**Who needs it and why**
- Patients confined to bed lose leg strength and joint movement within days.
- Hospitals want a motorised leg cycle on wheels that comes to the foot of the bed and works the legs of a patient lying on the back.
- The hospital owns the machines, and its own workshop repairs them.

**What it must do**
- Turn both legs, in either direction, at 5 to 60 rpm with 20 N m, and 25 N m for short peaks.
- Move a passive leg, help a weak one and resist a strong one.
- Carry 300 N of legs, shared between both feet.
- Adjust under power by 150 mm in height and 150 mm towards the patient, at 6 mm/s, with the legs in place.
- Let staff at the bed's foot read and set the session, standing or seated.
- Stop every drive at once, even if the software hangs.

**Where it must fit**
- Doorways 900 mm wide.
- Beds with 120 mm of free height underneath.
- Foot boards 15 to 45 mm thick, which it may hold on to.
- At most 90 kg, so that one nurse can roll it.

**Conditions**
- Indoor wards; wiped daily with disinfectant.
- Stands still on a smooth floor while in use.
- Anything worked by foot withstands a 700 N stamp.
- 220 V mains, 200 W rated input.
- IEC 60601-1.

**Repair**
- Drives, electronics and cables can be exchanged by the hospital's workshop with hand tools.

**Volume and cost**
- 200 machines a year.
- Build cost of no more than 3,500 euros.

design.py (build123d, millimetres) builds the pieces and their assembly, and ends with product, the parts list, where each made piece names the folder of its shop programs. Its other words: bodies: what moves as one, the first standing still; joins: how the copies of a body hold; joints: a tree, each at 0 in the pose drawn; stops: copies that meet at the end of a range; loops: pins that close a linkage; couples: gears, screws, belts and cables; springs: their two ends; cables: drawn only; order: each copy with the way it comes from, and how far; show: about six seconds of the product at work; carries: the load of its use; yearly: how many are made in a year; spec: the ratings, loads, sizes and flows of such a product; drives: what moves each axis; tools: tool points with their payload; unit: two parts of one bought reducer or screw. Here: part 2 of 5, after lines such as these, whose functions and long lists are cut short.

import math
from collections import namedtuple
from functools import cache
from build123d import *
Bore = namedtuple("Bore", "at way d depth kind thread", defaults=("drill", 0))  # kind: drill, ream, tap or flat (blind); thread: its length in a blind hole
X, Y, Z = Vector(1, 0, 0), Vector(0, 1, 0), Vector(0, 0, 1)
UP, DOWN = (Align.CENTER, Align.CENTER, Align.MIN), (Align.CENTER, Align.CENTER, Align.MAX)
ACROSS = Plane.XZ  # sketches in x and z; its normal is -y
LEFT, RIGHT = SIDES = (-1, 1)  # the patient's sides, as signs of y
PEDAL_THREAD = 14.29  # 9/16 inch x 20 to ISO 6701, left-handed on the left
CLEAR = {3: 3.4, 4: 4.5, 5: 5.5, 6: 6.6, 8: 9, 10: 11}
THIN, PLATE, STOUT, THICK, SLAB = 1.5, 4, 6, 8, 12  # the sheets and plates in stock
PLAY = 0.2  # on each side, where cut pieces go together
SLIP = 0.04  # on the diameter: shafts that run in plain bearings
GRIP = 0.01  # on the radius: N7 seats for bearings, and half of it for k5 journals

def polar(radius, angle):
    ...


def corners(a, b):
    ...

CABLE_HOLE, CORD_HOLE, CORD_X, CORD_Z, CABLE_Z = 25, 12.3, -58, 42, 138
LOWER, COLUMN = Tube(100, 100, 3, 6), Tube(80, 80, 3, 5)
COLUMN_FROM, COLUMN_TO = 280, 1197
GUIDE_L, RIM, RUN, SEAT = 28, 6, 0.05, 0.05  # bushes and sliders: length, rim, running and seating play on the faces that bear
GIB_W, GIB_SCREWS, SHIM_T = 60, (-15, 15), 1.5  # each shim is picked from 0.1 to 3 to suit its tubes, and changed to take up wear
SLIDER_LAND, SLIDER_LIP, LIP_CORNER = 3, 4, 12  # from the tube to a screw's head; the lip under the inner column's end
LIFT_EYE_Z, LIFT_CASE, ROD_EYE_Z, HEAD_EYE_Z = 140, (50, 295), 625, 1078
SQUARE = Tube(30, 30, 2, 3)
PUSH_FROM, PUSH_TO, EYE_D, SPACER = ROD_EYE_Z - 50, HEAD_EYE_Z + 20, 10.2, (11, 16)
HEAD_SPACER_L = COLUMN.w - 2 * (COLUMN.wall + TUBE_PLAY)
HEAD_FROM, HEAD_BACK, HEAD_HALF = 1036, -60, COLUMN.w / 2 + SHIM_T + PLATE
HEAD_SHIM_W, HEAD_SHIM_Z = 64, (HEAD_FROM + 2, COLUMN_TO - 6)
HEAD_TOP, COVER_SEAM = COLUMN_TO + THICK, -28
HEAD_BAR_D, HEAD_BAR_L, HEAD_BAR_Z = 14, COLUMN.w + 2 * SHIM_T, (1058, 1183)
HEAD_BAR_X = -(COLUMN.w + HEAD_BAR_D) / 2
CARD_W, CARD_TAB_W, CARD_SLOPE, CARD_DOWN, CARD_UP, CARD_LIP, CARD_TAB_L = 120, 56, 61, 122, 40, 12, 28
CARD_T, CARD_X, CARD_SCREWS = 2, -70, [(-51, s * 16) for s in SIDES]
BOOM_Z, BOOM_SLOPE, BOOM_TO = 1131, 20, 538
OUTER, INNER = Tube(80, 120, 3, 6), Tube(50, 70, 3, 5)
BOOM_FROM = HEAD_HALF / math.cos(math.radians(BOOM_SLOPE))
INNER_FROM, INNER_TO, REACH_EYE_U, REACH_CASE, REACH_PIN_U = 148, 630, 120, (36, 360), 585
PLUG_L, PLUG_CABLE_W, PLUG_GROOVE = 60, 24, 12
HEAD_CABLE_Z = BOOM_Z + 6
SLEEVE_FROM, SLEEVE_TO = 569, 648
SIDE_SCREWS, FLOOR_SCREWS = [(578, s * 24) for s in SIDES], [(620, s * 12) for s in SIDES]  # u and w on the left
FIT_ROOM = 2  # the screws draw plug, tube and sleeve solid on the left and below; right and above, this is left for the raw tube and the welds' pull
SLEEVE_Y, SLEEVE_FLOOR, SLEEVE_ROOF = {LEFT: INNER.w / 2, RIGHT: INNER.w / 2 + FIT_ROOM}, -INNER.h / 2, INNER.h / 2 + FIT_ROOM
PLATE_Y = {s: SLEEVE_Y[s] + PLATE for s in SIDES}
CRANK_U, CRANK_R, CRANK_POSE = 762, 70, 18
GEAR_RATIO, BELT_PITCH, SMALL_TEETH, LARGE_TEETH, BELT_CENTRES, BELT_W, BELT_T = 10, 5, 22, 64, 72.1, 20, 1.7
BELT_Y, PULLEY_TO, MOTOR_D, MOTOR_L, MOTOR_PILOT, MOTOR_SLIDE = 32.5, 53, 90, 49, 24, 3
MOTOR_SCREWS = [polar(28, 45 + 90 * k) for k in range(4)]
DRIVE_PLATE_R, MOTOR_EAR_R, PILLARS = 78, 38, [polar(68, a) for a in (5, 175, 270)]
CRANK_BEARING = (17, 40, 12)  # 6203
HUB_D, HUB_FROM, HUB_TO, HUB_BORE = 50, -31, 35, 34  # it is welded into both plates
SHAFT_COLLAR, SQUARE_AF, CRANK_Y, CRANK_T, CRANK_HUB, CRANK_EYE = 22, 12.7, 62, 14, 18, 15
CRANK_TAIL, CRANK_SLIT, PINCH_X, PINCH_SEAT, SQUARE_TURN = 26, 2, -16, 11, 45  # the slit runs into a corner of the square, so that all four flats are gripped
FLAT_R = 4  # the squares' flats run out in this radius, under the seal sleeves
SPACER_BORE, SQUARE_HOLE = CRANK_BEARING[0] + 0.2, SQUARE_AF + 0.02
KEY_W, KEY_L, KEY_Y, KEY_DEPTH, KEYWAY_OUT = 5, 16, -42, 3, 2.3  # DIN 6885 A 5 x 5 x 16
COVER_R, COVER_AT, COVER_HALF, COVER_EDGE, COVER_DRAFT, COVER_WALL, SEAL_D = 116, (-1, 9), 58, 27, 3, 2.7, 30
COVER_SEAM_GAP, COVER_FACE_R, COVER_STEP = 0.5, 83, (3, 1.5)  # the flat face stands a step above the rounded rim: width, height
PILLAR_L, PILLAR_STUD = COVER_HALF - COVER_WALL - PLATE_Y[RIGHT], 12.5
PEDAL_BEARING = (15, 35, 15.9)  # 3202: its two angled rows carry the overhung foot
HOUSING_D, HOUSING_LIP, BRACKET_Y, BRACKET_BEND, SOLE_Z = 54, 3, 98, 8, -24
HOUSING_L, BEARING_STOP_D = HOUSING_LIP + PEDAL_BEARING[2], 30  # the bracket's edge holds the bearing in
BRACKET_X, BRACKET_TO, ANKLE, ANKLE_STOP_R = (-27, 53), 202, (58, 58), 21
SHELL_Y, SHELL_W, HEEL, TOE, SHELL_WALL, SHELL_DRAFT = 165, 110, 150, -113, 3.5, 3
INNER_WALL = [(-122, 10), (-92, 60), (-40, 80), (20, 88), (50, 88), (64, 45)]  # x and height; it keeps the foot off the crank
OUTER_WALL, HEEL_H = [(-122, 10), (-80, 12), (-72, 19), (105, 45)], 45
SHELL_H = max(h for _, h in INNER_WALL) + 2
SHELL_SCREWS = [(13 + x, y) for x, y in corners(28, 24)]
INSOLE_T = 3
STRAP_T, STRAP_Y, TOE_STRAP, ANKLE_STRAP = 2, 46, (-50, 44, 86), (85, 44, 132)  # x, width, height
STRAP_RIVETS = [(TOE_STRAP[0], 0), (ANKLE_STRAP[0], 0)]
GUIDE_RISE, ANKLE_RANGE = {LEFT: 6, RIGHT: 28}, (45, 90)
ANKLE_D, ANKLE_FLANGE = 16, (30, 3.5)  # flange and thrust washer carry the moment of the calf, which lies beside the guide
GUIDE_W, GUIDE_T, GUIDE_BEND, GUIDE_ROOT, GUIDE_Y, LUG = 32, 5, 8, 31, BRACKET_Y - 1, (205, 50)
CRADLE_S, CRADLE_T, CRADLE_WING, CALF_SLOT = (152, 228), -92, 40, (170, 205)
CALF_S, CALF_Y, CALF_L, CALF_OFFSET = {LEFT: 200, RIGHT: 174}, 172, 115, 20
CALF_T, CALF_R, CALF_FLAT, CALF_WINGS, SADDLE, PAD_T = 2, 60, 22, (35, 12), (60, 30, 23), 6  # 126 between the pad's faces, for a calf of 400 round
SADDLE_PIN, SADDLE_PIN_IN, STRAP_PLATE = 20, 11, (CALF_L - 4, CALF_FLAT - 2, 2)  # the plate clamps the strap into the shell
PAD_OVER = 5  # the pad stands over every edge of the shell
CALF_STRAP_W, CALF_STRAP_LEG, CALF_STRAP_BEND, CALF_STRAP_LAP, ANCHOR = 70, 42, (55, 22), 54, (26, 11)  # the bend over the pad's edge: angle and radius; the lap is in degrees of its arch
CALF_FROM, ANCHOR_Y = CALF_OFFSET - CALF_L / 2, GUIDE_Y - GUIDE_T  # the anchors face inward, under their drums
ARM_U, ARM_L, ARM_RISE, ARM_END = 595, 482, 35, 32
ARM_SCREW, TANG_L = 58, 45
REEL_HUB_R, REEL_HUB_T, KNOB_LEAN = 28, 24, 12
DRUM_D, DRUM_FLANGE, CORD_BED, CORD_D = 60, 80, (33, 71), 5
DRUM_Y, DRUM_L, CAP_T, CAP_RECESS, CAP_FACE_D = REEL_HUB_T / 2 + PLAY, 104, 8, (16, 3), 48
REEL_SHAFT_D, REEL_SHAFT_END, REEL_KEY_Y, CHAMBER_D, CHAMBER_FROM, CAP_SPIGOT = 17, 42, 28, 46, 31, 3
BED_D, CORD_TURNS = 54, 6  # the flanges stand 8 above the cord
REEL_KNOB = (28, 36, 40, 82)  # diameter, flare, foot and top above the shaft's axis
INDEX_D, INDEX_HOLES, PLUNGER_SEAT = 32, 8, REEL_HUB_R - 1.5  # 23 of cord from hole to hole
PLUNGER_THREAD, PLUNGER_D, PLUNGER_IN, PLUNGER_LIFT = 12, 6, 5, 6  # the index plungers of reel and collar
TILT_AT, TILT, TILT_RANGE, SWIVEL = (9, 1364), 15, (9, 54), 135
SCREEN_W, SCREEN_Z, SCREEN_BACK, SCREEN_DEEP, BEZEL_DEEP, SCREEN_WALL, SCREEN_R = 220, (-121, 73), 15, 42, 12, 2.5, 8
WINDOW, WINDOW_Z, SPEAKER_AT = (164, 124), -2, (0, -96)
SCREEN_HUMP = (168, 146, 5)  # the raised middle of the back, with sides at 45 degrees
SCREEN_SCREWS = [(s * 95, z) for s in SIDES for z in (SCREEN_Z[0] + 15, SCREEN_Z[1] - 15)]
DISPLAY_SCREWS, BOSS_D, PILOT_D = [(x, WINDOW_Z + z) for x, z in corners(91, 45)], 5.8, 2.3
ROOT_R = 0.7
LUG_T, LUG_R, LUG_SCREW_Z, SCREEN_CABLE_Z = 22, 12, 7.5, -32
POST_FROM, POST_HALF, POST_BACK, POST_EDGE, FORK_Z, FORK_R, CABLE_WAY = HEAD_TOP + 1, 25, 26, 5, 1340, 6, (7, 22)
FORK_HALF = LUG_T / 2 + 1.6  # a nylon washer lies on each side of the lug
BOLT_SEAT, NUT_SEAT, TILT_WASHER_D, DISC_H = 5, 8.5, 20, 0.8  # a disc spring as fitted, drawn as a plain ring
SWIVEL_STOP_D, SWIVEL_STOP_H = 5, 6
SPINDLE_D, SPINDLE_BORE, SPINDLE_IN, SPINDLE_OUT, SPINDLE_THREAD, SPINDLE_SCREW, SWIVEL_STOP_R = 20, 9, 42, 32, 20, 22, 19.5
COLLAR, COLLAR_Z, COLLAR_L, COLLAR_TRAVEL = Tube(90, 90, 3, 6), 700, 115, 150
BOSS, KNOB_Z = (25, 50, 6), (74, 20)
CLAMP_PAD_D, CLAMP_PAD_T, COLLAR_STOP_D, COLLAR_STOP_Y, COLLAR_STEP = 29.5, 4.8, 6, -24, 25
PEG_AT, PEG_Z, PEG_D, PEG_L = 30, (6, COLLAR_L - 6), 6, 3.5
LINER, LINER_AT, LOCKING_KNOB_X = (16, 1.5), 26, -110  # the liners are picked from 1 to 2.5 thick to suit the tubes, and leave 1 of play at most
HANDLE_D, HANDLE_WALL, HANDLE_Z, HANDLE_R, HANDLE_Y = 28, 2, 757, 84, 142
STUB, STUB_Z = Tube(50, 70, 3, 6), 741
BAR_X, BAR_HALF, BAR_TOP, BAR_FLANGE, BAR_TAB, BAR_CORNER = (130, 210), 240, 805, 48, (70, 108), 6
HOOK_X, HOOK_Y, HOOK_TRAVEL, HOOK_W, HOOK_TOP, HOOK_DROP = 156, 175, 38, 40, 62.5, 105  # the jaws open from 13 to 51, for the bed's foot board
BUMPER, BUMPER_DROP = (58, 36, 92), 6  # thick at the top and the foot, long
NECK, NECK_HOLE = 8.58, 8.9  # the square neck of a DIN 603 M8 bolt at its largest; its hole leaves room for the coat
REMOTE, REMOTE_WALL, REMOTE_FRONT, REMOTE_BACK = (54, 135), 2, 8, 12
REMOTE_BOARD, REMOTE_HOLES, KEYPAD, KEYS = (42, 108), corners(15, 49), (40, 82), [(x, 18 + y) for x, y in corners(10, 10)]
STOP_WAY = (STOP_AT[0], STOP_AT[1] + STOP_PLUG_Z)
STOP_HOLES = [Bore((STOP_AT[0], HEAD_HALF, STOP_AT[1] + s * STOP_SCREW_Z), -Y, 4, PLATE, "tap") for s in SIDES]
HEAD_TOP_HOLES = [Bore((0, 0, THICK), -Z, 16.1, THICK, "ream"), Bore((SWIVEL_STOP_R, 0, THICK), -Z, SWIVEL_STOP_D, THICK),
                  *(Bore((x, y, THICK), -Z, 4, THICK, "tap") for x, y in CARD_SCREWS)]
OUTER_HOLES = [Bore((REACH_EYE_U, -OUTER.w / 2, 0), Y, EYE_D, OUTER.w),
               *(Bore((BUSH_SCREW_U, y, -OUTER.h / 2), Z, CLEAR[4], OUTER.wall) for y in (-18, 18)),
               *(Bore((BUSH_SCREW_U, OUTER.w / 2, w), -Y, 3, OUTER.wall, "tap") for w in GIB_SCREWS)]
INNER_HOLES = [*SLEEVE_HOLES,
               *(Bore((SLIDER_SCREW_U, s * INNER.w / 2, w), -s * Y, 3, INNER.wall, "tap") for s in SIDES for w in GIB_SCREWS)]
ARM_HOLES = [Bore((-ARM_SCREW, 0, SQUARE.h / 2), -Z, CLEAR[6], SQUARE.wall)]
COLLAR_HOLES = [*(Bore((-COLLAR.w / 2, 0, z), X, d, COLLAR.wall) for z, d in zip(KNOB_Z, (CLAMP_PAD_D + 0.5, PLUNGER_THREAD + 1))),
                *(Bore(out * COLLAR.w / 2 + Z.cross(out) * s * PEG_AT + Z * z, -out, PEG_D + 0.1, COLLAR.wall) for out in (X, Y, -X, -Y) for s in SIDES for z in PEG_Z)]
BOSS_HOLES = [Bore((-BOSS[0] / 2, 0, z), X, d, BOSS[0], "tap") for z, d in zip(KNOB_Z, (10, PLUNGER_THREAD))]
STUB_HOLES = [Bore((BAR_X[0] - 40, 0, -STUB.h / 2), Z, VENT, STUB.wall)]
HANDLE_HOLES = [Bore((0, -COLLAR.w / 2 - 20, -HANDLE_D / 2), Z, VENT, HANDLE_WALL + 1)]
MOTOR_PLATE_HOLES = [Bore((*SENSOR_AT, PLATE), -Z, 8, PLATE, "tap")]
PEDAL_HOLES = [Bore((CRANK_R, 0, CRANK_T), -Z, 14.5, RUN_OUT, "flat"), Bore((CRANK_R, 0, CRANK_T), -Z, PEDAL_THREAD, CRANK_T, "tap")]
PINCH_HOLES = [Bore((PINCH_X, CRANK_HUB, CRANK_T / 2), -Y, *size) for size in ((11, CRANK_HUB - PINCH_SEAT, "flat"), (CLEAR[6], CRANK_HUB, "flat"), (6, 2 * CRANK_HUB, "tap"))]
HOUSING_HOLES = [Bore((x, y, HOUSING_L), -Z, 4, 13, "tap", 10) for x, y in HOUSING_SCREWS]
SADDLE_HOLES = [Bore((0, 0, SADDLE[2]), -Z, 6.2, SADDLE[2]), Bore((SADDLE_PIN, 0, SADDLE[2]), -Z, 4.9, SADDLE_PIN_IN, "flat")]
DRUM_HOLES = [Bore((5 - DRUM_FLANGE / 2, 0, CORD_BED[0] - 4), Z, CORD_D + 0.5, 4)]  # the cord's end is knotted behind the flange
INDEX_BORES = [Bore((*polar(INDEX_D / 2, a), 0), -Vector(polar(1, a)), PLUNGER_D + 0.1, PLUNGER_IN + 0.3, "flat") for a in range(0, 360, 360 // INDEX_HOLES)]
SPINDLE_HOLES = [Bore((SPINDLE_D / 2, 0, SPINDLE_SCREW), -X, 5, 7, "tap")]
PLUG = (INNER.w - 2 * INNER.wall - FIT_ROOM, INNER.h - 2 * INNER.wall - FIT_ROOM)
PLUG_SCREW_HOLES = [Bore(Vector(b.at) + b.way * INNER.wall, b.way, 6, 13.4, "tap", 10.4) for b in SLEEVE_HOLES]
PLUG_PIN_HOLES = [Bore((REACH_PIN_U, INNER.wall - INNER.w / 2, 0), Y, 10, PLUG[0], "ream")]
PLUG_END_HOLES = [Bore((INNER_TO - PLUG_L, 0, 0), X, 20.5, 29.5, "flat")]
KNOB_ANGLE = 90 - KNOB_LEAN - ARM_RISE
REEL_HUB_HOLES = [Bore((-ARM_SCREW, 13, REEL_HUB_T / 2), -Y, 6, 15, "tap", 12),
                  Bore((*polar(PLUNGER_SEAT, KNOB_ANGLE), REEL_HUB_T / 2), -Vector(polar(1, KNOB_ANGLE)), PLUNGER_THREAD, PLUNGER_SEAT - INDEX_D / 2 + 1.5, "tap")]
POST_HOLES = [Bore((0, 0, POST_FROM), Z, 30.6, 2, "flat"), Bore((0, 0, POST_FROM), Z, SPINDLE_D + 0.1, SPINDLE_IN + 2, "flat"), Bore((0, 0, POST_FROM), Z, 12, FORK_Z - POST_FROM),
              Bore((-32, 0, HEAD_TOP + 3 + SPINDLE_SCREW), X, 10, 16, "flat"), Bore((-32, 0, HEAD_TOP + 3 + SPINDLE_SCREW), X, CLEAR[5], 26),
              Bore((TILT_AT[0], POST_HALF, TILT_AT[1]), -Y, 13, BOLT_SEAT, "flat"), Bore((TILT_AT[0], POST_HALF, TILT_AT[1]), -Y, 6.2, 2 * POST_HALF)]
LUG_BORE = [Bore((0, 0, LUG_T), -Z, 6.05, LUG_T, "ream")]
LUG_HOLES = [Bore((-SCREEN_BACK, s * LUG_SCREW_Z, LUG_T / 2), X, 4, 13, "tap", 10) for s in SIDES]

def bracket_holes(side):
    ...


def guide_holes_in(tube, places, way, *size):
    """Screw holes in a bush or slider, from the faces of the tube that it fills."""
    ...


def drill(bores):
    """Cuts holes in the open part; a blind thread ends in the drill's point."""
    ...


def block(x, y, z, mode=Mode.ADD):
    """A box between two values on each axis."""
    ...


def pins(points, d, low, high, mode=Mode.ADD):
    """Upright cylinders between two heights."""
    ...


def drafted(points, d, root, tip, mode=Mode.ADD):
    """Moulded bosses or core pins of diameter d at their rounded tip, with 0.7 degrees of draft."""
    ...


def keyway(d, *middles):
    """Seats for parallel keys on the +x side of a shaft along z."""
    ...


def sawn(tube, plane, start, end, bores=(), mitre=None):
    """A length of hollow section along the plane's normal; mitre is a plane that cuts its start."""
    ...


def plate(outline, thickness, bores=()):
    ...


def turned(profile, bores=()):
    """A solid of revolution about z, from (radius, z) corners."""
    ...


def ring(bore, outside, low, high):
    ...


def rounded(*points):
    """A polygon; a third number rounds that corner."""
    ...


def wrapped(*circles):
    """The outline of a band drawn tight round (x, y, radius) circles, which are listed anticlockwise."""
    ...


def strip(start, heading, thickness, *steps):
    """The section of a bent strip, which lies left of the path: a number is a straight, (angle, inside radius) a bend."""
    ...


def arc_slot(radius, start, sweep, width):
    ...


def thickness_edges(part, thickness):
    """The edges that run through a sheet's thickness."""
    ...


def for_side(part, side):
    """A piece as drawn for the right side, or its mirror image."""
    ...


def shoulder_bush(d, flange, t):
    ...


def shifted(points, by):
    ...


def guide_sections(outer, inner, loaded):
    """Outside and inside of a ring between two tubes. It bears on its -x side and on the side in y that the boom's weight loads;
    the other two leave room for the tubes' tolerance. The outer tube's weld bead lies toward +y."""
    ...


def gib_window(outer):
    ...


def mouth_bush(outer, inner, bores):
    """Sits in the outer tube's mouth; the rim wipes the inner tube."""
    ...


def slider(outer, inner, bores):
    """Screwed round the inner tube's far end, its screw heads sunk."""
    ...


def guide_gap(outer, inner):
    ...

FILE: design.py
def slider_holes(outer, inner):
    wall = guide_gap(outer, inner) - SEAT
    return [h for size in ((CLEAR[3], wall), (6.5, wall - SLIDER_LAND, "flat")) for h in guide_holes_in(outer, GIB_SCREWS, X, *size)]


def gib_holes(outer, inner):
    t = guide_gap(outer, inner) - SHIM_T - RUN
    return [Bore((x, 0, t), -Z, *size) for size in ((CLEAR[3], t), (6.5, t + SHIM_T - SLIDER_LAND, "flat")) for x in GIB_SCREWS]


def gib_outline():
    with BuildSketch() as outline:
        RectangleRounded(GIB_W, GUIDE_L - PLAY, 2)
    return outline.sketch


def gib(outer, inner):
    """Lies on a shim in a ring's window, and takes the side play out of the telescope."""
    return plate(gib_outline(), guide_gap(outer, inner) - SHIM_T - RUN, gib_holes(outer, inner))


def make_guide_shim():
    return plate(gib_outline(), SHIM_T, [Bore((x, 0, SHIM_T), -Z, CLEAR[3], SHIM_T) for x in GIB_SCREWS])


COLUMN_BUSH_HOLES = [h for way in (Y, -Y) for h in guide_holes_in(LOWER, (-20, 20), way, 3.2, 7)]
BOOM_BUSH_HOLES = guide_holes_in(OUTER, (-18, 18), Y, 4, 14, "tap", 11)
COLUMN_SLIDER_HOLES = slider_holes(LOWER, COLUMN)
BOOM_SLIDER_HOLES = slider_holes(OUTER, INNER)


def make_column_bush():
    return mouth_bush(LOWER, COLUMN, COLUMN_BUSH_HOLES)


def make_column_slider():
    """The inner column stands on its lip, which covers the sawn end and lets the push tube's spacer pass."""
    outside, inside = guide_sections(LOWER, COLUMN, 1)
    with BuildPart() as cup:
        extrude(Plane.XY.offset(-SLIDER_LIP) * outside, GUIDE_L + SLIDER_LIP)
        extrude(inside, GUIDE_L, mode=Mode.SUBTRACT)
        with BuildSketch():
            RectangleRounded(HEAD_SPACER_L + 2 * PLAY, HEAD_SPACER_L + 2 * PLAY, LIP_CORNER)
        extrude(amount=-SLIDER_LIP, mode=Mode.SUBTRACT)
        gib_window(LOWER)
        drill(COLUMN_SLIDER_HOLES)
    return cup.part


def make_column_gib():
    return gib(LOWER, COLUMN)


# Head


def head_eye(side):
    return Bore((0, side * HEAD_HALF, HEAD_EYE_Z), -side * Y, EYE_D, PLATE)


def head_half(side):
    """Two halves, butt welded down the front, make a channel too deep for the brake"""
    back, front = HEAD_BACK + 2, HEAD_HALF - 2 * PLATE
    with BuildPart() as half:
        extrude(Plane.XY.offset(HEAD_FROM) * strip((HEAD_HALF, 0), 90, PLATE, front, (90, PLATE), front - back), COLUMN_TO - HEAD_FROM, dir=Z)
        drill([head_eye(RIGHT), Bore((HEAD_HALF, 0, HEAD_CABLE_Z), -X, CABLE_HOLE + 3, PLATE),
               *(Bore((HEAD_BAR_X, HEAD_HALF, z), -Y, CLEAR[6], PLATE) for z in HEAD_BAR_Z)])
        if side == RIGHT:
            drill([*STOP_HOLES, Bore((STOP_WAY[0], HEAD_HALF, STOP_WAY[1]), -Y, 13, PLATE)])
    return for_side(half.part, side)


def make_left_head_half():
    return head_half(LEFT)


def make_right_head_half():
    return head_half(RIGHT)


def make_head_shim():
    """One lies before the column and one on each side, picked like the guides' shims; they hang on the cable bushing and the head bolt."""
    half, (low, high) = HEAD_SHIM_W / 2, HEAD_SHIM_Z
    with BuildSketch() as outline:
        add(rounded((-half, low, 3), (half, low, 3), (half, high, 3), (-half, high, 3)))
        for at, d in (((0, HEAD_EYE_Z), CLEAR[10]), ((0, HEAD_CABLE_Z), CABLE_HOLE + 1), (STOP_WAY, 14)):
            with Locations(at):
                Circle(d / 2, mode=Mode.SUBTRACT)
    return plate(Pos(0, -HEAD_EYE_Z) * outline.sketch, SHIM_T)


def make_head_top():
    h = HEAD_HALF
    return plate(rounded((HEAD_BACK, -h, 2), (h, -h, 8), (h, h, 8), (HEAD_BACK, h, 2)), THICK, HEAD_TOP_HOLES)


def make_head_cover():
    side = COVER_SEAM - HEAD_BACK - 2
    with BuildPart() as cover:
        section = strip((COVER_SEAM, HEAD_HALF + THIN), 180, THIN, side, (90, 2), 2 * HEAD_HALF - 4, (90, 2), side)
        extrude(Plane.XY.offset(HEAD_FROM) * section, HEAD_TOP - HEAD_FROM, dir=Z)
        drill([Bore((HEAD_BAR_X, -HEAD_HALF - THIN, z), Y, CLEAR[6], 2 * (HEAD_HALF + THIN)) for z in HEAD_BAR_Z])
    return cover.part


def tapped_ends(length, thread, depth):
    return [Bore((0, 0, length), -Z, thread, depth + 4, "tap", depth), Bore((0, 0, 0), Z, thread, depth + 4, "tap", depth)]


def bar_profile(d, length, chamfer_=0.5):
    return [(0, 0), (d / 2 - chamfer_, 0), (d / 2, chamfer_), (d / 2, length - chamfer_), (d / 2 - chamfer_, length), (0, length)]


def make_head_bar():
    return turned(bar_profile(HEAD_BAR_D, HEAD_BAR_L), tapped_ends(HEAD_BAR_L, 6, 13))


def make_card_holder():
    """A sloping desk for the treatment card, drawn with its tab level; the tab is lanced from its middle."""
    bend = (-CARD_SLOPE, 2)
    knee = Vector(0, -bend[1]) + polar(bend[1], 90 + CARD_SLOPE)  # where the underside leaves the slope
    foot = knee - polar(CARD_DOWN, CARD_SLOPE)
    with BuildPart() as holder:
        extrude(ACROSS * strip(knee + polar(CARD_UP, CARD_SLOPE) + polar(CARD_T, CARD_SLOPE + 90), CARD_SLOPE + 180, CARD_T, CARD_UP + CARD_DOWN, (-90, 2), CARD_LIP), CARD_W / 2, both=True)
        corners_ = thickness_edges(holder, CARD_T)
        fillet(corners_.group_by(Axis.X)[0] + corners_.group_by(Axis.X)[-1], 6)
        with Locations(Location((knee.X, 0, knee.Y), (0, -CARD_SLOPE, 0))), Locations((CARD_UP / 2 - 1, 0, 0)):
            Box(CARD_UP + 2, CARD_TAB_W + 4, 4 * CARD_T, mode=Mode.SUBTRACT)
        extrude(ACROSS * strip(foot, CARD_SLOPE, CARD_T, CARD_DOWN, bend, CARD_TAB_L), CARD_TAB_W / 2, both=True)
        pins([(x - CARD_X, y) for x, y in CARD_SCREWS], CLEAR[4], 0, CARD_T, Mode.SUBTRACT)
    return holder.part


# Boom


def make_outer_boom():
    return sawn(OUTER, Plane.YZ, BOOM_FROM, BOOM_TO, OUTER_HOLES, Plane((BOOM_FROM, 0, 0), z_dir=X.rotate(Axis.Y, -BOOM_SLOPE)))


def make_inner_boom():
    return sawn(INNER, Plane.YZ, INNER_FROM, INNER_TO, INNER_HOLES)


def make_boom_bush():
    return mouth_bush(OUTER, INNER, BOOM_BUSH_HOLES)


def make_boom_slider():
    return slider(OUTER, INNER, BOOM_SLIDER_HOLES)


def make_boom_gib():
    return gib(OUTER, INNER)


def plug_section():
    """It lies in the bore's lower left corner."""
    with BuildSketch(Plane.YZ.offset(INNER_TO - PLUG_L)) as section:
        with Locations((-FIT_ROOM / 2, -FIT_ROOM / 2)):
            RectangleRounded(*PLUG, 4)
    return section.sketch


def make_boom_plug():
    with BuildPart() as plug:
        extrude(plug_section(), PLUG_L)
        with BuildSketch(Plane.YZ.offset(INNER_TO - PLUG_L)):
            with Locations((0, PLUG[1] / 2)):
                Rectangle(PLUG_GROOVE, 2 * (PLUG[1] / 2 - PLUG_CABLE_W) + PLUG_GROOVE)  # the cables are laid in here, with their plugs on
        extrude(amount=PLUG_L, mode=Mode.SUBTRACT)
        drill(PLUG_END_HOLES + PLUG_PIN_HOLES + PLUG_SCREW_HOLES)
    return plug.part


def sleeve_wall(screws):
    """Roof or floor of the sleeve, from its mouth."""
    with BuildPart() as wall:
        block((0, SLEEVE_TO - SLEEVE_FROM), (-SLEEVE_Y[LEFT], SLEEVE_Y[RIGHT]), (0, PLATE))
        drill([Bore((u - SLEEVE_FROM, y, 0), Z, CLEAR[6], PLATE) for u, y in screws])
    return wall.part


def make_sleeve_plate():
    return sleeve_wall([])


def make_sleeve_floor():
    return sleeve_wall(FLOOR_SCREWS)


def drive_plate_outline(ear=0):
    """About the crank's axis; the tail is the side of the sleeve, and the ear carries the motor."""
    tail, neck, half = SLEEVE_FROM - CRANK_U, SLEEVE_TO + 14 - CRANK_U, SLEEVE_ROOF + PLATE
    tangent = 180 - math.degrees(math.atan2(half, -neck) + math.acos(DRIVE_PLATE_R / math.hypot(neck, half)))
    x, y = polar(DRIVE_PLATE_R, tangent)
    with BuildSketch() as outline:
        Circle(DRIVE_PLATE_R)
        Polygon((tail, -half), (neck, -half), (x, -y), (x, y), (neck, half), (tail, half), align=None)
        if ear:
            add(wrapped((0, 0, DRIVE_PLATE_R - 10), (0, BELT_CENTRES, ear)))
        Circle(HUB_D / 2 + PLAY, mode=Mode.SUBTRACT)
        with Locations(*PILLARS):
            Circle(CLEAR[4] / 2, mode=Mode.SUBTRACT)
        with Locations(*[polar(55, a) for a in (-40, 220)]):
            Circle(13, mode=Mode.SUBTRACT)  # lightening holes
    return outline.sketch


def make_motor_plate():
    """The motor is lowered into the fork, and slides in it to tension the belt."""
    with BuildSketch() as outline:
        add(drive_plate_outline(MOTOR_EAR_R))
        with Locations(*shifted(SIDE_SCREWS, (-CRANK_U, 0))):
            Circle(CLEAR[6] / 2, mode=Mode.SUBTRACT)
        with Locations((0, BELT_CENTRES + MOTOR_EAR_R / 2)):
            SlotCenterToCenter(MOTOR_EAR_R + MOTOR_SLIDE, MOTOR_PILOT + 0.3, rotation=90, mode=Mode.SUBTRACT)
        with Locations(*shifted(MOTOR_SCREWS, (0, BELT_CENTRES))):
            SlotCenterToCenter(MOTOR_SLIDE, CLEAR[5], rotation=90, mode=Mode.SUBTRACT)
    return plate(outline.sketch, PLATE, MOTOR_PLATE_HOLES)


def make_hub_plate():
    return plate(drive_plate_outline(), PLATE)


# Crank drive


def make_crank_hub():
    seat, wide = CRANK_BEARING[1] / 2 - GRIP, CRANK_BEARING[2]
    return turned([(seat + 0.5, HUB_FROM), (HUB_D / 2 - 1, HUB_FROM), (HUB_D / 2, HUB_FROM + 1), (HUB_D / 2, HUB_TO - 1), (HUB_D / 2 - 1, HUB_TO),
                   (seat + 0.5, HUB_TO), (seat, HUB_TO - 0.5), (seat, HUB_TO - wide), (HUB_BORE / 2, HUB_TO - wide), (HUB_BORE / 2, HUB_FROM + wide),
                   (seat, HUB_FROM + wide), (seat, HUB_FROM + 0.5)])


SHAFT_END, FLAT_FROM = CRANK_Y + CRANK_T - 1, CRANK_Y - 0.5 - FLAT_R  # the squares start early, so that each bolt clamps its arm on the sleeve


JOURNAL_D, PULLEY_SEAT_D = CRANK_BEARING[0] + GRIP, CRANK_BEARING[0] - 0.02


def crankshaft_profile():
    r, seat, collar = JOURNAL_D / 2, PULLEY_SEAT_D / 2, SHAFT_COLLAR / 2
    return [(0, -SHAFT_END), (seat - 1, -SHAFT_END), (seat, 1 - SHAFT_END), (seat, HUB_FROM - 1), (r, HUB_FROM), (r, HUB_TO), (collar, HUB_TO), (collar, PULLEY_TO),
            (seat, PULLEY_TO), (seat, SHAFT_END - 1), (seat - 1, SHAFT_END), (0, SHAFT_END)]


def make_crankshaft():
    with BuildSketch() as flats:
        with Locations(*corners(SQUARE_AF / 2 + CRANK_T, FLAT_FROM + CRANK_T)):
            RectangleRounded(2 * CRANK_T, 2 * CRANK_T, FLAT_R)
    with BuildPart() as shaft:
        add(turned(crankshaft_profile()))
        for plane in (Plane.XZ, Plane.YZ):
            extrude(plane * flats.sketch, SHAFT_COLLAR, both=True, mode=Mode.SUBTRACT)
        keyway(CRANK_BEARING[0], KEY_Y)
        drill([Bore((0, 0, s * SHAFT_END), -s * Z, 8, 24, "tap", 19) for s in SIDES])
    return shaft.part


def make_bearing_spacer():
    return ring(SPACER_BORE, SHAFT_COLLAR, 0, HUB_TO - HUB_FROM - 2 * CRANK_BEARING[2])


def make_seal_sleeve():
    """Its chamfer faces inward, and clears the corner at the crankshaft's collar."""
    bore, r, length = CRANK_BEARING[0] / 2 + 0.05, SHAFT_COLLAR / 2, CRANK_Y - PULLEY_TO
    return turned([(bore, 0), (r, 0), (r, length), (bore + 0.5, length), (bore, length - 0.5)])


def make_cover_pillar():
    with BuildPart() as pillar:
        add(turned([(0, -PILLAR_STUD), (1.6, -PILLAR_STUD), (2, 0.4 - PILLAR_STUD), (2, -1.2), (1.45, -1.2), (1.45, 0), (5, 0), (5, PILLAR_L), (0, PILLAR_L)]))
        with BuildSketch(Plane.XY.offset(-PILLAR_STUD)):
            RegularPolygon(4, 6, major_radius=False)
        extrude(amount=PILLAR_L + PILLAR_STUD, mode=Mode.INTERSECT)
        drill([Bore((0, 0, PILLAR_L), -Z, 4, 13, "tap", 10)])
    return pillar.part


def cover_form(inset):
    """The drive cover's outside, or a surface so far inside it."""
    lean, (run, rise) = math.radians(COVER_DRAFT), COVER_STEP
    rim, top, face = COVER_R - inset / math.cos(lean), COVER_HALF - inset, COVER_FACE_R - inset * math.tan(math.atan2(rise, run) / 2)
    with BuildPart() as form:
        revolve(Plane.XZ * rounded((0, 0), (rim, 0), (rim - (top - rise) * math.tan(lean), top - rise, COVER_EDGE - inset),
                                   (face + run, top - rise, 2 + inset), (face, top, 2 + COVER_WALL - inset), (0, top)), Axis.Z)
    return form.part


def cover_openings(side):
    """The shaft's and screws' holes, and the middle of the notch for the sleeve, from the dome's axis."""
    near = lambda x, w: (x - COVER_AT[0], -side * (w - COVER_AT[1]))
    return near(0, 0), [near(*p) for p in PILLARS], near(0, 0)[1]


NOTCH = (SLEEVE_ROOF + PLATE + 2, PLATE_Y[RIGHT] + 2, 5)  # half its width, its height and its corners


def drive_cover(side):
    shaft, screws, middle = cover_openings(side)
    half, high, corner = NOTCH
    with BuildPart() as cover:
        add(cover_form(0))
        add(cover_form(COVER_WALL), mode=Mode.SUBTRACT)
        split(bisect_by=Plane.XY.offset(COVER_SEAM_GAP / 2))
        pins([shaft], SEAL_D, 0, COVER_HALF, Mode.SUBTRACT)
        pins(screws, CLEAR[4], 0, COVER_HALF, Mode.SUBTRACT)
        notch = rounded((middle - half, -1), (middle + half, -1), (middle + half, high, corner), (middle - half, high, corner))
        extrude(Plane.YZ * notch, COVER_R, dir=-X, mode=Mode.SUBTRACT)
    return cover.part


def make_left_drive_cover():
    return drive_cover(LEFT)


def make_right_drive_cover():
    return drive_cover(RIGHT)


def crank_outline():
    taper = math.degrees(math.acos((CRANK_HUB - CRANK_EYE) / CRANK_R))
    x, y = polar(CRANK_EYE, taper)
    with BuildSketch() as outline:
        add(rounded((-CRANK_TAIL, -CRANK_HUB, 4), (0, -CRANK_HUB), (CRANK_R + x, -y), (CRANK_R + x, y), (0, CRANK_HUB), (-CRANK_TAIL, CRANK_HUB, 4)))
        with Locations((CRANK_R, 0)):
            Circle(CRANK_EYE)
    return outline.sketch


def crank_arm():
    """A screw across the slit clamps it on the shaft's square; the two differ in the hand of the pedal's thread."""
    with BuildPart() as arm:
        extrude(crank_outline(), CRANK_T, dir=Z)
        Box(SQUARE_HOLE, SQUARE_HOLE, CRANK_T, rotation=(0, 0, SQUARE_TURN), align=UP, mode=Mode.SUBTRACT)
        block((-CRANK_TAIL, 0), (-CRANK_SLIT / 2, CRANK_SLIT / 2), (0, CRANK_T), Mode.SUBTRACT)
        drill(PEDAL_HOLES + PINCH_HOLES)
    return arm.part


def make_left_crank_arm():
    return crank_arm()


def make_right_crank_arm():
    return crank_arm()


# Pedals and leg guides

SPINDLE_COLLAR, SPINDLE_COLLAR_D, SPINDLE_AF = BRACKET_Y - PEDAL_BEARING[2] - CRANK_Y - CRANK_T, 21, 19
SPINDLE_END, PEDAL_JOURNAL_D = SPINDLE_COLLAR + PEDAL_BEARING[2] - 0.3, PEDAL_BEARING[0] + GRIP  # the load turns round the inner ring, so this is the tight one


def pedal_spindle():
    """The thread runs out inside the crank, with no groove at the shoulder."""
    r, stud, collar = PEDAL_JOURNAL_D / 2, PEDAL_THREAD / 2, SPINDLE_COLLAR_D / 2
    with BuildPart() as spindle:
        add(turned([(0, -CRANK_T), (stud - 1, -CRANK_T), (stud, 1 - CRANK_T), (stud, 0), (collar, 0), (collar, SPINDLE_COLLAR), (r, SPINDLE_COLLAR), (r, SPINDLE_END - 0.5), (r - 0.5, SPINDLE_END), (0, SPINDLE_END)]))
        block((-collar, collar), (-SPINDLE_AF / 2, SPINDLE_AF / 2), (-CRANK_T, SPINDLE_END), Mode.INTERSECT)
        drill([Bore((0, 0, SPINDLE_END), -Z, 6, 16, "tap", 13)])
    return spindle.part


def make_left_pedal_spindle():
    return pedal_spindle()


def make_right_pedal_spindle():
    return pedal_spindle()


def make_pedal_housing():
    r, seat = HOUSING_D / 2, (PEDAL_BEARING[1] + GRIP) / 2  # H7
    return turned([(seat - 2, 0), (r - 1, 0), (r, 1), (r, HOUSING_L), (seat + 0.5, HOUSING_L), (seat, HOUSING_L - 0.5), (seat, HOUSING_LIP), (seat - 2, HOUSING_LIP)], HOUSING_HOLES)


def pedal_bracket(side):
    x0, x1 = BRACKET_X
    knee, low = SOLE_Z + BRACKET_BEND, SOLE_Z - STOUT
    with BuildPart() as bracket:
        extrude(Plane.YZ.offset(x0) * strip((BRACKET_Y, knee), -90, STOUT, (90, BRACKET_BEND), BRACKET_TO - BRACKET_Y - STOUT - BRACKET_BEND), x1 - x0, dir=X)
        fillet(bracket.edges().filter_by(Axis.Z).group_by(Axis.Y)[-1], 10)
        with BuildSketch(ACROSS.offset(-BRACKET_Y)):
            add(rounded((x0, knee), (x1, knee), (x1, 10, 20), (ANKLE[0] + 26, ANKLE[1] + 2, 14), (ANKLE[0] - 2, ANKLE[1] + 24, 14), (x0, 18, 20)))
        extrude(amount=-STOUT)
        pins([((x0 + x1) / 2, SHELL_Y - 6)], 40, low, SOLE_Z, Mode.SUBTRACT)
        drill(bracket_holes(RIGHT))
    return for_side(bracket.part, side)


def make_left_pedal_bracket():
    return pedal_bracket(LEFT)


def make_right_pedal_bracket():
    return pedal_bracket(RIGHT)


def sole_outline(inset):
    """The sole from above: the big toe's side is the longer."""
    half, r = SHELL_W / 2 - inset, SHELL_W / 2 - 4
    return rounded((TOE + inset, -half, 12 - inset), (HEEL - inset, -half, r - inset), (HEEL - inset, half, r - inset), (TOE + inset, half, 62 - inset))


def shell_form(inset, high):
    """The foot shell's outside up to a height, or a surface so far inside it."""
    grow = lambda z: inset - z * math.tan(math.radians(SHELL_DRAFT))
    with BuildPart() as form:
        loft([Plane.XY.offset(z) * sole_outline(grow(z)) for z in (inset, high)], ruled=True)
        fillet(form.edges().group_by(Axis.Z)[0], 5 - inset)
    return form.part


def strap_slots():
    return [(x, s * (STRAP_Y + 0.5), wide + 2) for x, wide, _ in (TOE_STRAP, ANKLE_STRAP) for s in SIDES]

@cache
def right_foot_shell():
    high = SHELL_H
    with BuildPart() as shell:
        add(shell_form(0, high))
        add(shell_form(SHELL_WALL, high + 1), mode=Mode.SUBTRACT)
        for wall, way, radius in ((INNER_WALL, 1, 30), (OUTER_WALL, -1, 10)):
            line = [wall[0], *[(x, h, min(radius, 10) if k > len(wall) - 4 else radius) for k, (x, h) in enumerate(wall[1:])]]
            extrude(ACROSS * rounded(*line, (HEEL + 10, HEEL_H), (HEEL + 10, high + 5), (wall[0][0], high + 5)), way * SHELL_W, mode=Mode.SUBTRACT)
        for x, y, length in strap_slots():
            block((x - length / 2, x + length / 2), (y - 2.7, y + 2.7), (0, SHELL_WALL + 1), Mode.SUBTRACT)
        pins(SHELL_SCREWS, CLEAR[5], 0, SHELL_WALL, Mode.SUBTRACT)
        pins(STRAP_RIVETS, 4.2, 0, SHELL_WALL, Mode.SUBTRACT)
    return shell.part


def make_right_foot_shell():
    return right_foot_shell()


def make_left_foot_shell():
    return for_side(right_foot_shell(), LEFT)


def make_insole():
    half = STRAP_Y - 4
    with BuildSketch() as outline:
        add(rounded((TOE + 18, -half, half - 2), (HEEL - 10, -half, half - 2), (HEEL - 10, half, half - 2), (TOE + 18, half, half - 2)))
        with Locations(*SHELL_SCREWS, *STRAP_RIVETS):
            Circle(6, mode=Mode.SUBTRACT)
    return plate(outline.sketch, INSOLE_T)


def foot_strap(wide, high):
    """A loop under the sole and through its slots; its ends lap on top and close by hook and loop."""
    r, lap = STRAP_Y - 1, STRAP_T + 1
    leg, start = high - r - 2, Vector(-1, high - r) + polar(r + STRAP_T, 70)
    with BuildPart() as strap:
        section = strip(start, 160, STRAP_T, (110, r), leg, (90, 2), 2 * r + lap - 4, (90, 2), leg, (130, r + lap))
        extrude(Plane.YZ * section, wide / 2, both=True)
        pins([(0, 0)], 4.2, -STRAP_T, 0, Mode.SUBTRACT)
    return strap.part


def make_toe_strap():
    return foot_strap(*TOE_STRAP[1:])


def make_ankle_strap():
    return foot_strap(*ANKLE_STRAP[1:])


def leg_guide(side):
    s0, s1 = CRADLE_S
    knee, half = CRADLE_T + GUIDE_BEND, GUIDE_W / 2
    with BuildPart() as guide:
        section = strip((GUIDE_Y - GUIDE_T, knee), -90, GUIDE_T, (90, GUIDE_BEND), CALF_Y + 44 - GUIDE_Y - GUIDE_BEND, (70, 12), CRADLE_WING)
        extrude(Plane.YZ.offset(s0) * section, s1 - s0, dir=X)
        fillet(thickness_edges(guide, GUIDE_T).group_by(Axis.Z)[-1], 20)
        with BuildSketch(ACROSS.offset(-GUIDE_Y)):
            Circle(GUIDE_ROOT)
            add(rounded((0, -half), (s0, -half, 20), (s0, knee), (s1, knee), (s1, half, 30), (LUG[0] + 12, LUG[1] + 11, 11),
                        (LUG[0] - 10, LUG[1] + 11, 11), (LUG[0] - 16, half, 14), (0, half)))
            Circle(ANKLE_D / 2 + 0.1, mode=Mode.SUBTRACT)
            add(arc_slot(ANKLE_STOP_R, 225 - ANKLE_RANGE[1], ANKLE_RANGE[1] - ANKLE_RANGE[0], 8.7), mode=Mode.SUBTRACT)
            with Locations(((s0 + s1) / 2, -40)):
                Circle(18, mode=Mode.SUBTRACT)
        extrude(amount=GUIDE_T)
        with BuildSketch(Plane.XY.offset(CRADLE_T)):
            with Locations((sum(CALF_SLOT) / 2, CALF_Y)):
                SlotCenterToCenter(CALF_SLOT[1] - CALF_SLOT[0], 6.3)
        extrude(amount=-GUIDE_T, mode=Mode.SUBTRACT)
        drill([Bore((LUG[0], GUIDE_Y, LUG[1]), -Y, CLEAR[6], GUIDE_T)])
    return for_side(guide.part, side)


def make_left_leg_guide():
    return leg_guide(LEFT)


def make_right_leg_guide():
    return leg_guide(RIGHT)


def make_ankle_bush():
    return shoulder_bush(ANKLE_D, *ANKLE_FLANGE)


def make_saddle():
    with BuildPart() as saddle:
        Box(*SADDLE, align=UP)
        drill(SADDLE_HOLES)
    return saddle.part


def calf_trough(inset, thickness, over=0):
    """A trough whose wings fall toward the knee, so far over the shell's edges; the clamp bolt is its origin."""
    high, low = [wing + over for wing in CALF_WINGS]
    r, spring = CALF_R + CALF_T - inset, CALF_R + CALF_T
    x0, x1 = CALF_FROM - over, CALF_FROM + CALF_L + over
    with BuildPart() as trough:
        section = strip((-CALF_FLAT / 2 - r, spring + high), -90, thickness, high, (90, r - thickness), CALF_FLAT, (90, r - thickness), high)
        extrude(Plane.YZ.offset(x0) * section, x1 - x0, dir=X)
        extrude(ACROSS * rounded((x0, -1), (x1, -1), (x1, spring + low, 10), (x0, spring + high, 10)), CALF_L, both=True, mode=Mode.INTERSECT)
    return trough.part


def calf_holes(low, high, bolt=CLEAR[6]):
    pins([(0, 0)], bolt, low, high, Mode.SUBTRACT)
    pins([(SADDLE_PIN, 0)], 5.2, low, high, Mode.SUBTRACT)


def make_calf_shell():
    with BuildPart() as shell:
        add(calf_trough(0, CALF_T))
        calf_holes(0, CALF_T)
    return shell.part


def make_calf_pad():
    """Unbroken: it is bonded over the strap plate, into strap and shell. Beside the plate the foam sinks onto them, which isn't drawn"""
    return calf_trough(CALF_T + STRAP_T, PAD_T, PAD_OVER)


def make_calf_strap():
    """A loop round the whole calf, clamped into the shell; its ends lap on top and close by hook and loop. Its tongue keeps the strap plate level."""
    (angle, radius), trough, lap = CALF_STRAP_BEND, CALF_R - STRAP_T, STRAP_T + 1
    cos, sin = polar(1, angle)
    arch = (CALF_FLAT / 2 + trough - radius * (1 - cos) - lap * sin) / cos
    half = lambda leg: strip((0, CALF_T), 0, STRAP_T, CALF_FLAT / 2, (90, trough), leg, CALF_STRAP_BEND, lap, (90 - angle + CALF_STRAP_LAP / 2, arch))
    with BuildPart() as strap:
        for section in (half(CALF_STRAP_LEG + lap), half(CALF_STRAP_LEG).rotate(Axis.Y, 180)):
            extrude(Plane.YZ.offset(CALF_FROM) * section, CALF_STRAP_W, dir=X)
        block((CALF_FROM, CALF_FROM + CALF_L), (-STRAP_PLATE[1] / 2, STRAP_PLATE[1] / 2), (CALF_T, CALF_T + STRAP_T))
        calf_holes(CALF_T, CALF_T + STRAP_T)
    return strap.part


def make_strap_plate():
    """The trough's floor; the calf bolt is a stud, pressed in flush."""
    long, wide, t = STRAP_PLATE
    with BuildPart() as strip_:
        with BuildSketch(), Locations((CALF_OFFSET, 0)):
            RectangleRounded(long, wide, 6)
        extrude(amount=t)
        calf_holes(0, t, 6)
    return strip_.part


def make_cord_anchor():
    r, t = ANCHOR[0] / 2, ANCHOR[1]
    return turned([(3, 0), (r, 0), (r, 2), (r - 6, 2), (r - 6, t - 2), (r, t - 2), (r, t), (3, t)])


# Raised arm and reels


def make_raised_arm():
    return sawn(SQUARE, Plane.YZ, -ARM_L, -ARM_END, ARM_HOLES, Plane((-ARM_L, 0, 0), z_dir=Z.rotate(Axis.Y, BOOM_SLOPE + ARM_RISE)))


def reel_hub_outline():
    """The screw draws the tang up against the tube's wall."""
    top, shoulder = SQUARE.h / 2 - SQUARE.wall, SQUARE.h / 2 + 6
    sides = (top, 2 * PLAY - top)
    with BuildSketch() as outline:
        Circle(REEL_HUB_R)
        add(rounded((-ARM_END, -shoulder, 2), (0, -shoulder), (0, shoulder), (-ARM_END, shoulder, 2)))
        add(rounded((-ARM_END - TANG_L, sides[1], 3), (-ARM_END, sides[1]), (-ARM_END, top), (-ARM_END - TANG_L, top, 3)))
        fillet([v for v in outline.vertices() if abs(abs(v.Y) - shoulder) < 0.01 and v.X > -ARM_END + 4], 6)
        with Locations(*[(-ARM_END - 5.5, y) for y in sides]):
            Circle(5.5, mode=Mode.SUBTRACT)  # reliefs, so that the tube seats on the shoulder
        with Locations(polar(PLUNGER_SEAT + 2, KNOB_ANGLE)):
            Rectangle(4, REEL_HUB_R, rotation=KNOB_ANGLE, mode=Mode.SUBTRACT)  # the plunger's seat
    return outline.sketch


def make_reel_hub():
    return plate(reel_hub_outline(), REEL_HUB_T, [Bore((0, 0, REEL_HUB_T), -Z, INDEX_D, REEL_HUB_T), *REEL_HUB_HOLES])


def reel_shaft_profile():
    land, r = (INDEX_D - 2 * SLIP) / 2, (REEL_SHAFT_D - SLIP) / 2
    end = [(land, DRUM_Y - 0.5), (land - 0.5, DRUM_Y), (r, DRUM_Y), (r, REEL_SHAFT_END - 0.5), (r - 0.5, REEL_SHAFT_END), (0, REEL_SHAFT_END)]
    return [(a, -z) for a, z in end[::-1]] + end


def make_reel_shaft():
    """Its middle turns in the hub, and has the holes for the plunger."""
    with BuildPart() as shaft:
        add(turned(reel_shaft_profile()))
        keyway(REEL_SHAFT_D, -REEL_KEY_Y, REEL_KEY_Y)
        drill([*INDEX_BORES, *(Bore((0, 0, s * REEL_SHAFT_END), -s * Z, 6, 17, "tap", 14) for s in SIDES)])
    return shaft.part


def drum_outside():
    r, flange, (a, b) = DRUM_D / 2, DRUM_FLANGE / 2, CORD_BED
    return [(r - 1, 0), (r, 1), (r, a - 4), (flange, a - 4), (flange, a), (BED_D / 2, a), (BED_D / 2, b), (flange - 1.5, b), (flange, b + 1.5), (flange, b + 4), (r, b + 4), (r, DRUM_L)]


def make_reel_drum():
    bore, chamber = REEL_SHAFT_D / 2, CHAMBER_D / 2
    with BuildPart() as drum:
        add(turned([(bore, 0.5), (bore + 0.5, 0), *drum_outside(), (chamber + 0.5, DRUM_L), (chamber, DRUM_L - 0.5), (chamber, CHAMBER_FROM), (bore, CHAMBER_FROM)], DRUM_HOLES))
        block((0, bore + KEYWAY_OUT), (-KEY_W / 2, KEY_W / 2), (0, CHAMBER_FROM), Mode.SUBTRACT)
    return drum.part


def make_reel_cap():
    r, spigot, bore, recess, floor = DRUM_D / 2, CHAMBER_D / 2 - 0.05, CLEAR[6] / 2, CAP_RECESS[0] / 2, CAP_T - CAP_RECESS[1]
    return turned([(bore, -CAP_SPIGOT), (spigot - 0.5, -CAP_SPIGOT), (spigot, 0.5 - CAP_SPIGOT), (spigot, 0), (r - 1, 0), (r, 1), (r, CAP_T - 2), (r - 1, CAP_T - 1),
                   (CAP_FACE_D / 2, CAP_T - 1), (CAP_FACE_D / 2, CAP_T), (recess, CAP_T), (recess, floor), (bore, floor)])


def reel_knob_profile():
    d, flare, foot, top = REEL_KNOB
    return [(0, foot), (d / 2 - 1, foot), (d / 2, foot + 1), (d / 2, top - 10), (flare / 2, top - 4), (flare / 2, top - 1), (flare / 2 - 1, top), (0, top)]


def make_reel_knob():
    """Screwed onto the plunger's pin, and pulled to free the reel."""
    return turned(reel_knob_profile(), [Bore((0, 0, REEL_KNOB[2]), Z, PLUNGER_D, 15, "tap", 12)])


# Screen: the shells are drawn face down, x across the screen, y up it, z from the face to the back


def screen_form(inset, low, high, start):
    """A slice of the housing, with 1 degree of draft from its seam."""
    with BuildPart() as form:
        with BuildSketch(Plane.XY.offset(BEZEL_DEEP)):
            with Locations((0, sum(SCREEN_Z) / 2)):
                RectangleRounded(SCREEN_W - 2 * inset, SCREEN_Z[1] - SCREEN_Z[0] - 2 * inset, SCREEN_R - inset)
        extrude(amount=(high - low) * start, taper=1)
        fillet(form.edges().group_by(Axis.Z)[-1 if start > 0 else 0], 4 - inset)
    return form.part


def round_roots(part, floor, boss):
    """Blends the bosses of about this diameter into a floor."""
    fillet(part.edges().filter_by(GeomType.CIRCLE).filter_by(lambda e: e.is_closed and abs(e.arc_center.Z - floor) < 0.01 and abs(2 * e.radius - boss) < 1), ROOT_R)


def make_screen_bezel():
    wall = SCREEN_WALL
    with BuildPart() as bezel:
        add(screen_form(0, 0, BEZEL_DEEP, -1))
        add(screen_form(wall, wall, BEZEL_DEEP, -1), mode=Mode.SUBTRACT)
        drafted(SCREEN_SCREWS, BOSS_D, wall, BEZEL_DEEP + 2)
        drafted(DISPLAY_SCREWS, BOSS_D, wall, wall + 8)
        round_roots(bezel, wall, BOSS_D)
        drafted(SCREEN_SCREWS, PILOT_D - 0.2, BEZEL_DEEP + 2, wall - 0.6, Mode.SUBTRACT)
        drafted(DISPLAY_SCREWS, PILOT_D - 0.2, wall + 8, wall - 0.6, Mode.SUBTRACT)
        with BuildSketch():
            with Locations((0, WINDOW_Z)):
                RectangleRounded(*WINDOW, 2)
            with Locations(SPEAKER_AT), PolarLocations(7, 6):
                Circle(1.5)
        extrude(amount=wall, mode=Mode.SUBTRACT)
    return bezel.part


def screen_back_form(inset):
    """The back's outside, or a surface so far inside it."""
    w, h, rise = SCREEN_HUMP
    shoulder, less = SCREEN_DEEP - rise - inset, 2 * inset * math.tan(math.radians(22.5))
    with BuildPart() as form:
        add(screen_form(inset, BEZEL_DEEP, shoulder, 1))
        with BuildSketch(Plane.XY.offset(shoulder)):
            with Locations((0, sum(SCREEN_Z) / 2)):
                RectangleRounded(w - less, h - less, 2 * SCREEN_R - less / 2)
        extrude(amount=rise, taper=45)
        fillet(form.edges(Select.LAST).group_by(Axis.Z)[0], 2 + inset)
        fillet(form.edges().group_by(Axis.Z)[-1], 2 + SCREEN_WALL - inset)
    return form.part


def screen_screw_wells():
    with BuildPart() as wells:
        drafted(SCREEN_SCREWS, 6.5, SCREEN_DEEP, BEZEL_DEEP + 4.5)
    return wells.part


def make_screen_back():
    wall, floor = SCREEN_WALL, SCREEN_DEEP - SCREEN_WALL
    with BuildPart() as back:
        add(screen_back_form(0))
        add(screen_back_form(wall), mode=Mode.SUBTRACT)
        drafted(SCREEN_SCREWS, 10.5, floor - SCREEN_HUMP[2], BEZEL_DEEP)
        round_roots(back, floor - SCREEN_HUMP[2], 11)
        drafted(SCREEN_SCREWS, BOSS_D + 0.3, BEZEL_DEEP, BEZEL_DEEP + 2, Mode.SUBTRACT)  # the bezel's bosses locate here
        pins(SCREEN_SCREWS, 3.2, BEZEL_DEEP, SCREEN_DEEP, Mode.SUBTRACT)
        add(screen_screw_wells(), mode=Mode.SUBTRACT)
        with BuildSketch(Plane.XY.offset(floor)):
            with Locations((0, sum(SCREEN_Z) / 2)), GridLocations(36, 1, 2, 1):
                Rectangle(1.5, SCREEN_HUMP[1] - 20)  # ribs that carry the hinge
        extrude(amount=-6, taper=1)
        fillet(back.edges(Select.LAST).group_by(Axis.Z)[-1], ROOT_R)
        pins([(0, s * LUG_SCREW_Z) for s in SIDES], CLEAR[4], floor, SCREEN_DEEP, Mode.SUBTRACT)
        pins([(0, SCREEN_CABLE_Z)], 12, floor, SCREEN_DEEP, Mode.SUBTRACT)
    return back.part


def lug_outline():
    return rounded((-SCREEN_BACK, -LUG_R), (LUG_R, -LUG_R, LUG_R - 1), (LUG_R, LUG_R, LUG_R - 1), (-SCREEN_BACK, LUG_R))


def make_screen_lug():
    return plate(lug_outline(), LUG_T, LUG_BORE + LUG_HOLES)


def post_outline(foot=POST_FROM):
    """From the side; its two front flats are the stops of the tilt."""
    axis, reach = Vector(TILT_AT), SCREEN_BACK - 0.1
    steep, flat = (180 - a for a in TILT_RANGE)
    front = lambda angle, z: axis.X + (reach - (z - axis.Y) * math.sin(math.radians(angle))) / math.cos(math.radians(angle))
    nose = axis + polar(reach / math.cos(math.radians((steep - flat) / 2)), (steep + flat) / 2)
    top = axis.Y + 19
    back = POST_BACK + 3 * (POST_FROM - foot) / (top - POST_FROM)
    return rounded((front(steep, foot), foot), (back, foot), (POST_BACK - 3, top, 7), (front(flat, top), top), (nose.X, nose.Y, reach - 0.2))


def nut_trap():
    with BuildSketch() as trap:
        with Locations(TILT_AT):
            RegularPolygon(5.2, 6, major_radius=False)
    return trap.sketch


def swivel_track():
    return arc_slot(SWIVEL_STOP_R, -SWIVEL, 2 * SWIVEL, SWIVEL_STOP_D + 0.3)


def make_screen_post():
    with BuildPart() as post:
        extrude(ACROSS * post_outline(), POST_HALF, both=True)
        fillet([e for e in post.edges() if abs(e.center().Y) > POST_HALF - 0.1 and e.center().Z > POST_FROM + 1], POST_EDGE)
        for half, low, back in ((FORK_HALF, FORK_Z, POST_BACK), (CABLE_WAY[0], FORK_Z - CABLE_WAY[1], 6)):
            slot = rounded((-half, low, FORK_R), (half, low, FORK_R), (half, low + 50), (-half, low + 50))
            extrude(Plane.YZ.offset(back) * slot, 50, dir=-X, mode=Mode.SUBTRACT)
        extrude(Plane.XY.offset(POST_FROM) * swivel_track(), SWIVEL_STOP_H - 0.5, dir=Z, mode=Mode.SUBTRACT)
        extrude(ACROSS.offset(POST_HALF) * nut_trap(), NUT_SEAT, dir=Y, mode=Mode.SUBTRACT)
        drill(POST_HOLES)
    return post.part


def make_swivel_spindle():
    r, bore = SPINDLE_D / 2, SPINDLE_BORE / 2
    return turned([(bore, -SPINDLE_OUT), (7, -SPINDLE_OUT), (8, 1 - SPINDLE_OUT), (8, 0), (r, 0), (r, SPINDLE_IN - 1), (r - 1, SPINDLE_IN), (bore, SPINDLE_IN)], SPINDLE_HOLES)


# Collar, handle and bed bar


def make_collar():
    return sawn(COLLAR, Plane.XY, 0, COLLAR_L, COLLAR_HOLES)


LINER_PEGS = [(PEG_AT - LINER_AT, z - COLLAR_L / 2) for z in PEG_Z]


def make_collar_liner():
    """A slide strip; two lie on each wall, clear of the weld bead. Its pegs reach through the wall, so the column shuts it in."""
    with BuildPart() as liner:
        with BuildSketch():
            RectangleRounded(LINER[0], COLLAR_L - 2, 2)
        extrude(amount=LINER[1])
        pins(LINER_PEGS, PEG_D, -PEG_L, 0)
    return liner.part


def make_clamp_pad():
    """Spreads a knob's force, so that it doesn't dent the column."""
    return turned(bar_profile(CLAMP_PAD_D, CLAMP_PAD_T))


def make_collar_boss():
    with BuildSketch() as section:
        RectangleRounded(*BOSS)
    return plate(section.sketch, COLLAR_L, BOSS_HOLES)


def make_handle():
    with BuildPart() as handle:
        with BuildLine() as path:
            for s in SIDES:
                Line((0, s * COLLAR.w / 2), (0, s * HANDLE_Y))
                ThreePointArc((0, s * HANDLE_Y), (-HANDLE_R, s * (HANDLE_Y + HANDLE_R)), (-2 * HANDLE_R, s * HANDLE_Y))
            Line((-2 * HANDLE_R, -HANDLE_Y), (-2 * HANDLE_R, HANDLE_Y))
        with BuildSketch(ACROSS.offset(COLLAR.w / 2)):
            Circle(HANDLE_D / 2)
            Circle(HANDLE_D / 2 - HANDLE_WALL, mode=Mode.SUBTRACT)
        sweep(path=path.wire())
        drill(HANDLE_HOLES)
    return handle.part


def make_bar_stub():
    return sawn(STUB, Plane.YZ, COLLAR.w / 2, BAR_X[0] - 2 * PLATE, STUB_HOLES)


def make_bed_bar():
    (back, front), edge = BAR_X, 2 * PLATE
    with BuildPart() as bar:
        extrude(ACROSS * strip((front, -BAR_FLANGE), 90, PLATE, BAR_FLANGE - edge, (90, PLATE), front - edge - back), BAR_HALF, both=True)
        corners_ = thickness_edges(bar, PLATE)
        fillet(corners_.group_by(Axis.X)[0] + corners_.group_by(Axis.Z)[0], BAR_CORNER)
        extrude(ACROSS * strip((back, 0), 180, PLATE, (90, PLATE), BAR_TAB[1] - edge), BAR_TAB[0] / 2, both=True)
        with BuildSketch():
            with Locations(*[(HOOK_X, s * HOOK_Y) for s in SIDES]):
                RectangleRounded(NECK_HOLE, NECK_HOLE, 0.4)
        extrude(amount=-PLATE, mode=Mode.SUBTRACT)
    return bar.part


HOOK_BACK = BAR_X[0] + 1 - HOOK_X


def make_bed_hook():
    """The moving jaw: it slides under the bar, and clamps the foot board against the bar's flange."""
    edge = 2 * PLATE
    with BuildPart() as hook:
        extrude(ACROSS * strip((HOOK_BACK + HOOK_TOP + edge, 0), 180, PLATE, HOOK_TOP, (90, PLATE), HOOK_DROP - edge), HOOK_W / 2, both=True)
        fillet(hook.edges().filter_by(Axis.X).group_by(Axis.Z)[0], 8)
        with BuildSketch():
            with Locations((HOOK_TRAVEL / 2, 0)):
                RectangleRounded(HOOK_TRAVEL + NECK_HOLE, NECK_HOLE, 0.4)
        extrude(amount=-PLATE, mode=Mode.SUBTRACT)
    return hook.part


def bumper_outline():
    top, foot, long = BUMPER
    return rounded((0, 0, 5), (top, 0, 5), (top, long / 3, 30), (foot, long, 10), (0, long, 5))


def bumper_pocket():
    top, foot, long = BUMPER
    return rounded((7, 7, 3), (top - 7, 7, 3), (top - 7, long / 3, 20), (foot - 6, long - 7, 4), (7, long - 7, 3))


def make_bumper():
    """The jaw's cored rubber face."""
    with BuildPart() as bumper:
        extrude(bumper_outline(), HOOK_W, dir=Z)
        extrude(Plane.XY.offset(5) * bumper_pocket(), HOOK_W - 5, dir=Z, mode=Mode.SUBTRACT)
    return bumper.part


# Remote: z points out of its face, y to its top


def remote_outline(inset):
    w, h = REMOTE[0] / 2 - inset, REMOTE[1] / 2 - inset
    return rounded((-w, -h, 20 - inset), (w, -h, 20 - inset), (w, h, 10 - inset), (-w, h, 10 - inset))


def remote_shell(deep):
    """A half of the case, from its seam at z = 0."""
    way = 1 if deep > 0 else -1
    with BuildPart() as shell:
        extrude(remote_outline(0), deep, dir=Z)
        fillet(shell.edges().group_by(Axis.Z)[-1 if deep > 0 else 0], 3)
        extrude(remote_outline(REMOTE_WALL), deep - way * REMOTE_WALL, dir=Z, mode=Mode.SUBTRACT)
    return shell.part


def make_remote_front():
    inside = REMOTE_FRONT - REMOTE_WALL
    with BuildPart() as front:
        add(remote_shell(REMOTE_FRONT))
        pins(REMOTE_HOLES, 5.5, 0, inside)
        pins(REMOTE_HOLES, 1.75, 0, inside + 0.5, Mode.SUBTRACT)
        with BuildSketch(Plane.XY.offset(inside)):
            RectangleRounded(KEYPAD[0] + 0.3, KEYPAD[1] + 0.3, 5)
        extrude(amount=REMOTE_WALL, mode=Mode.SUBTRACT)
    return front.part
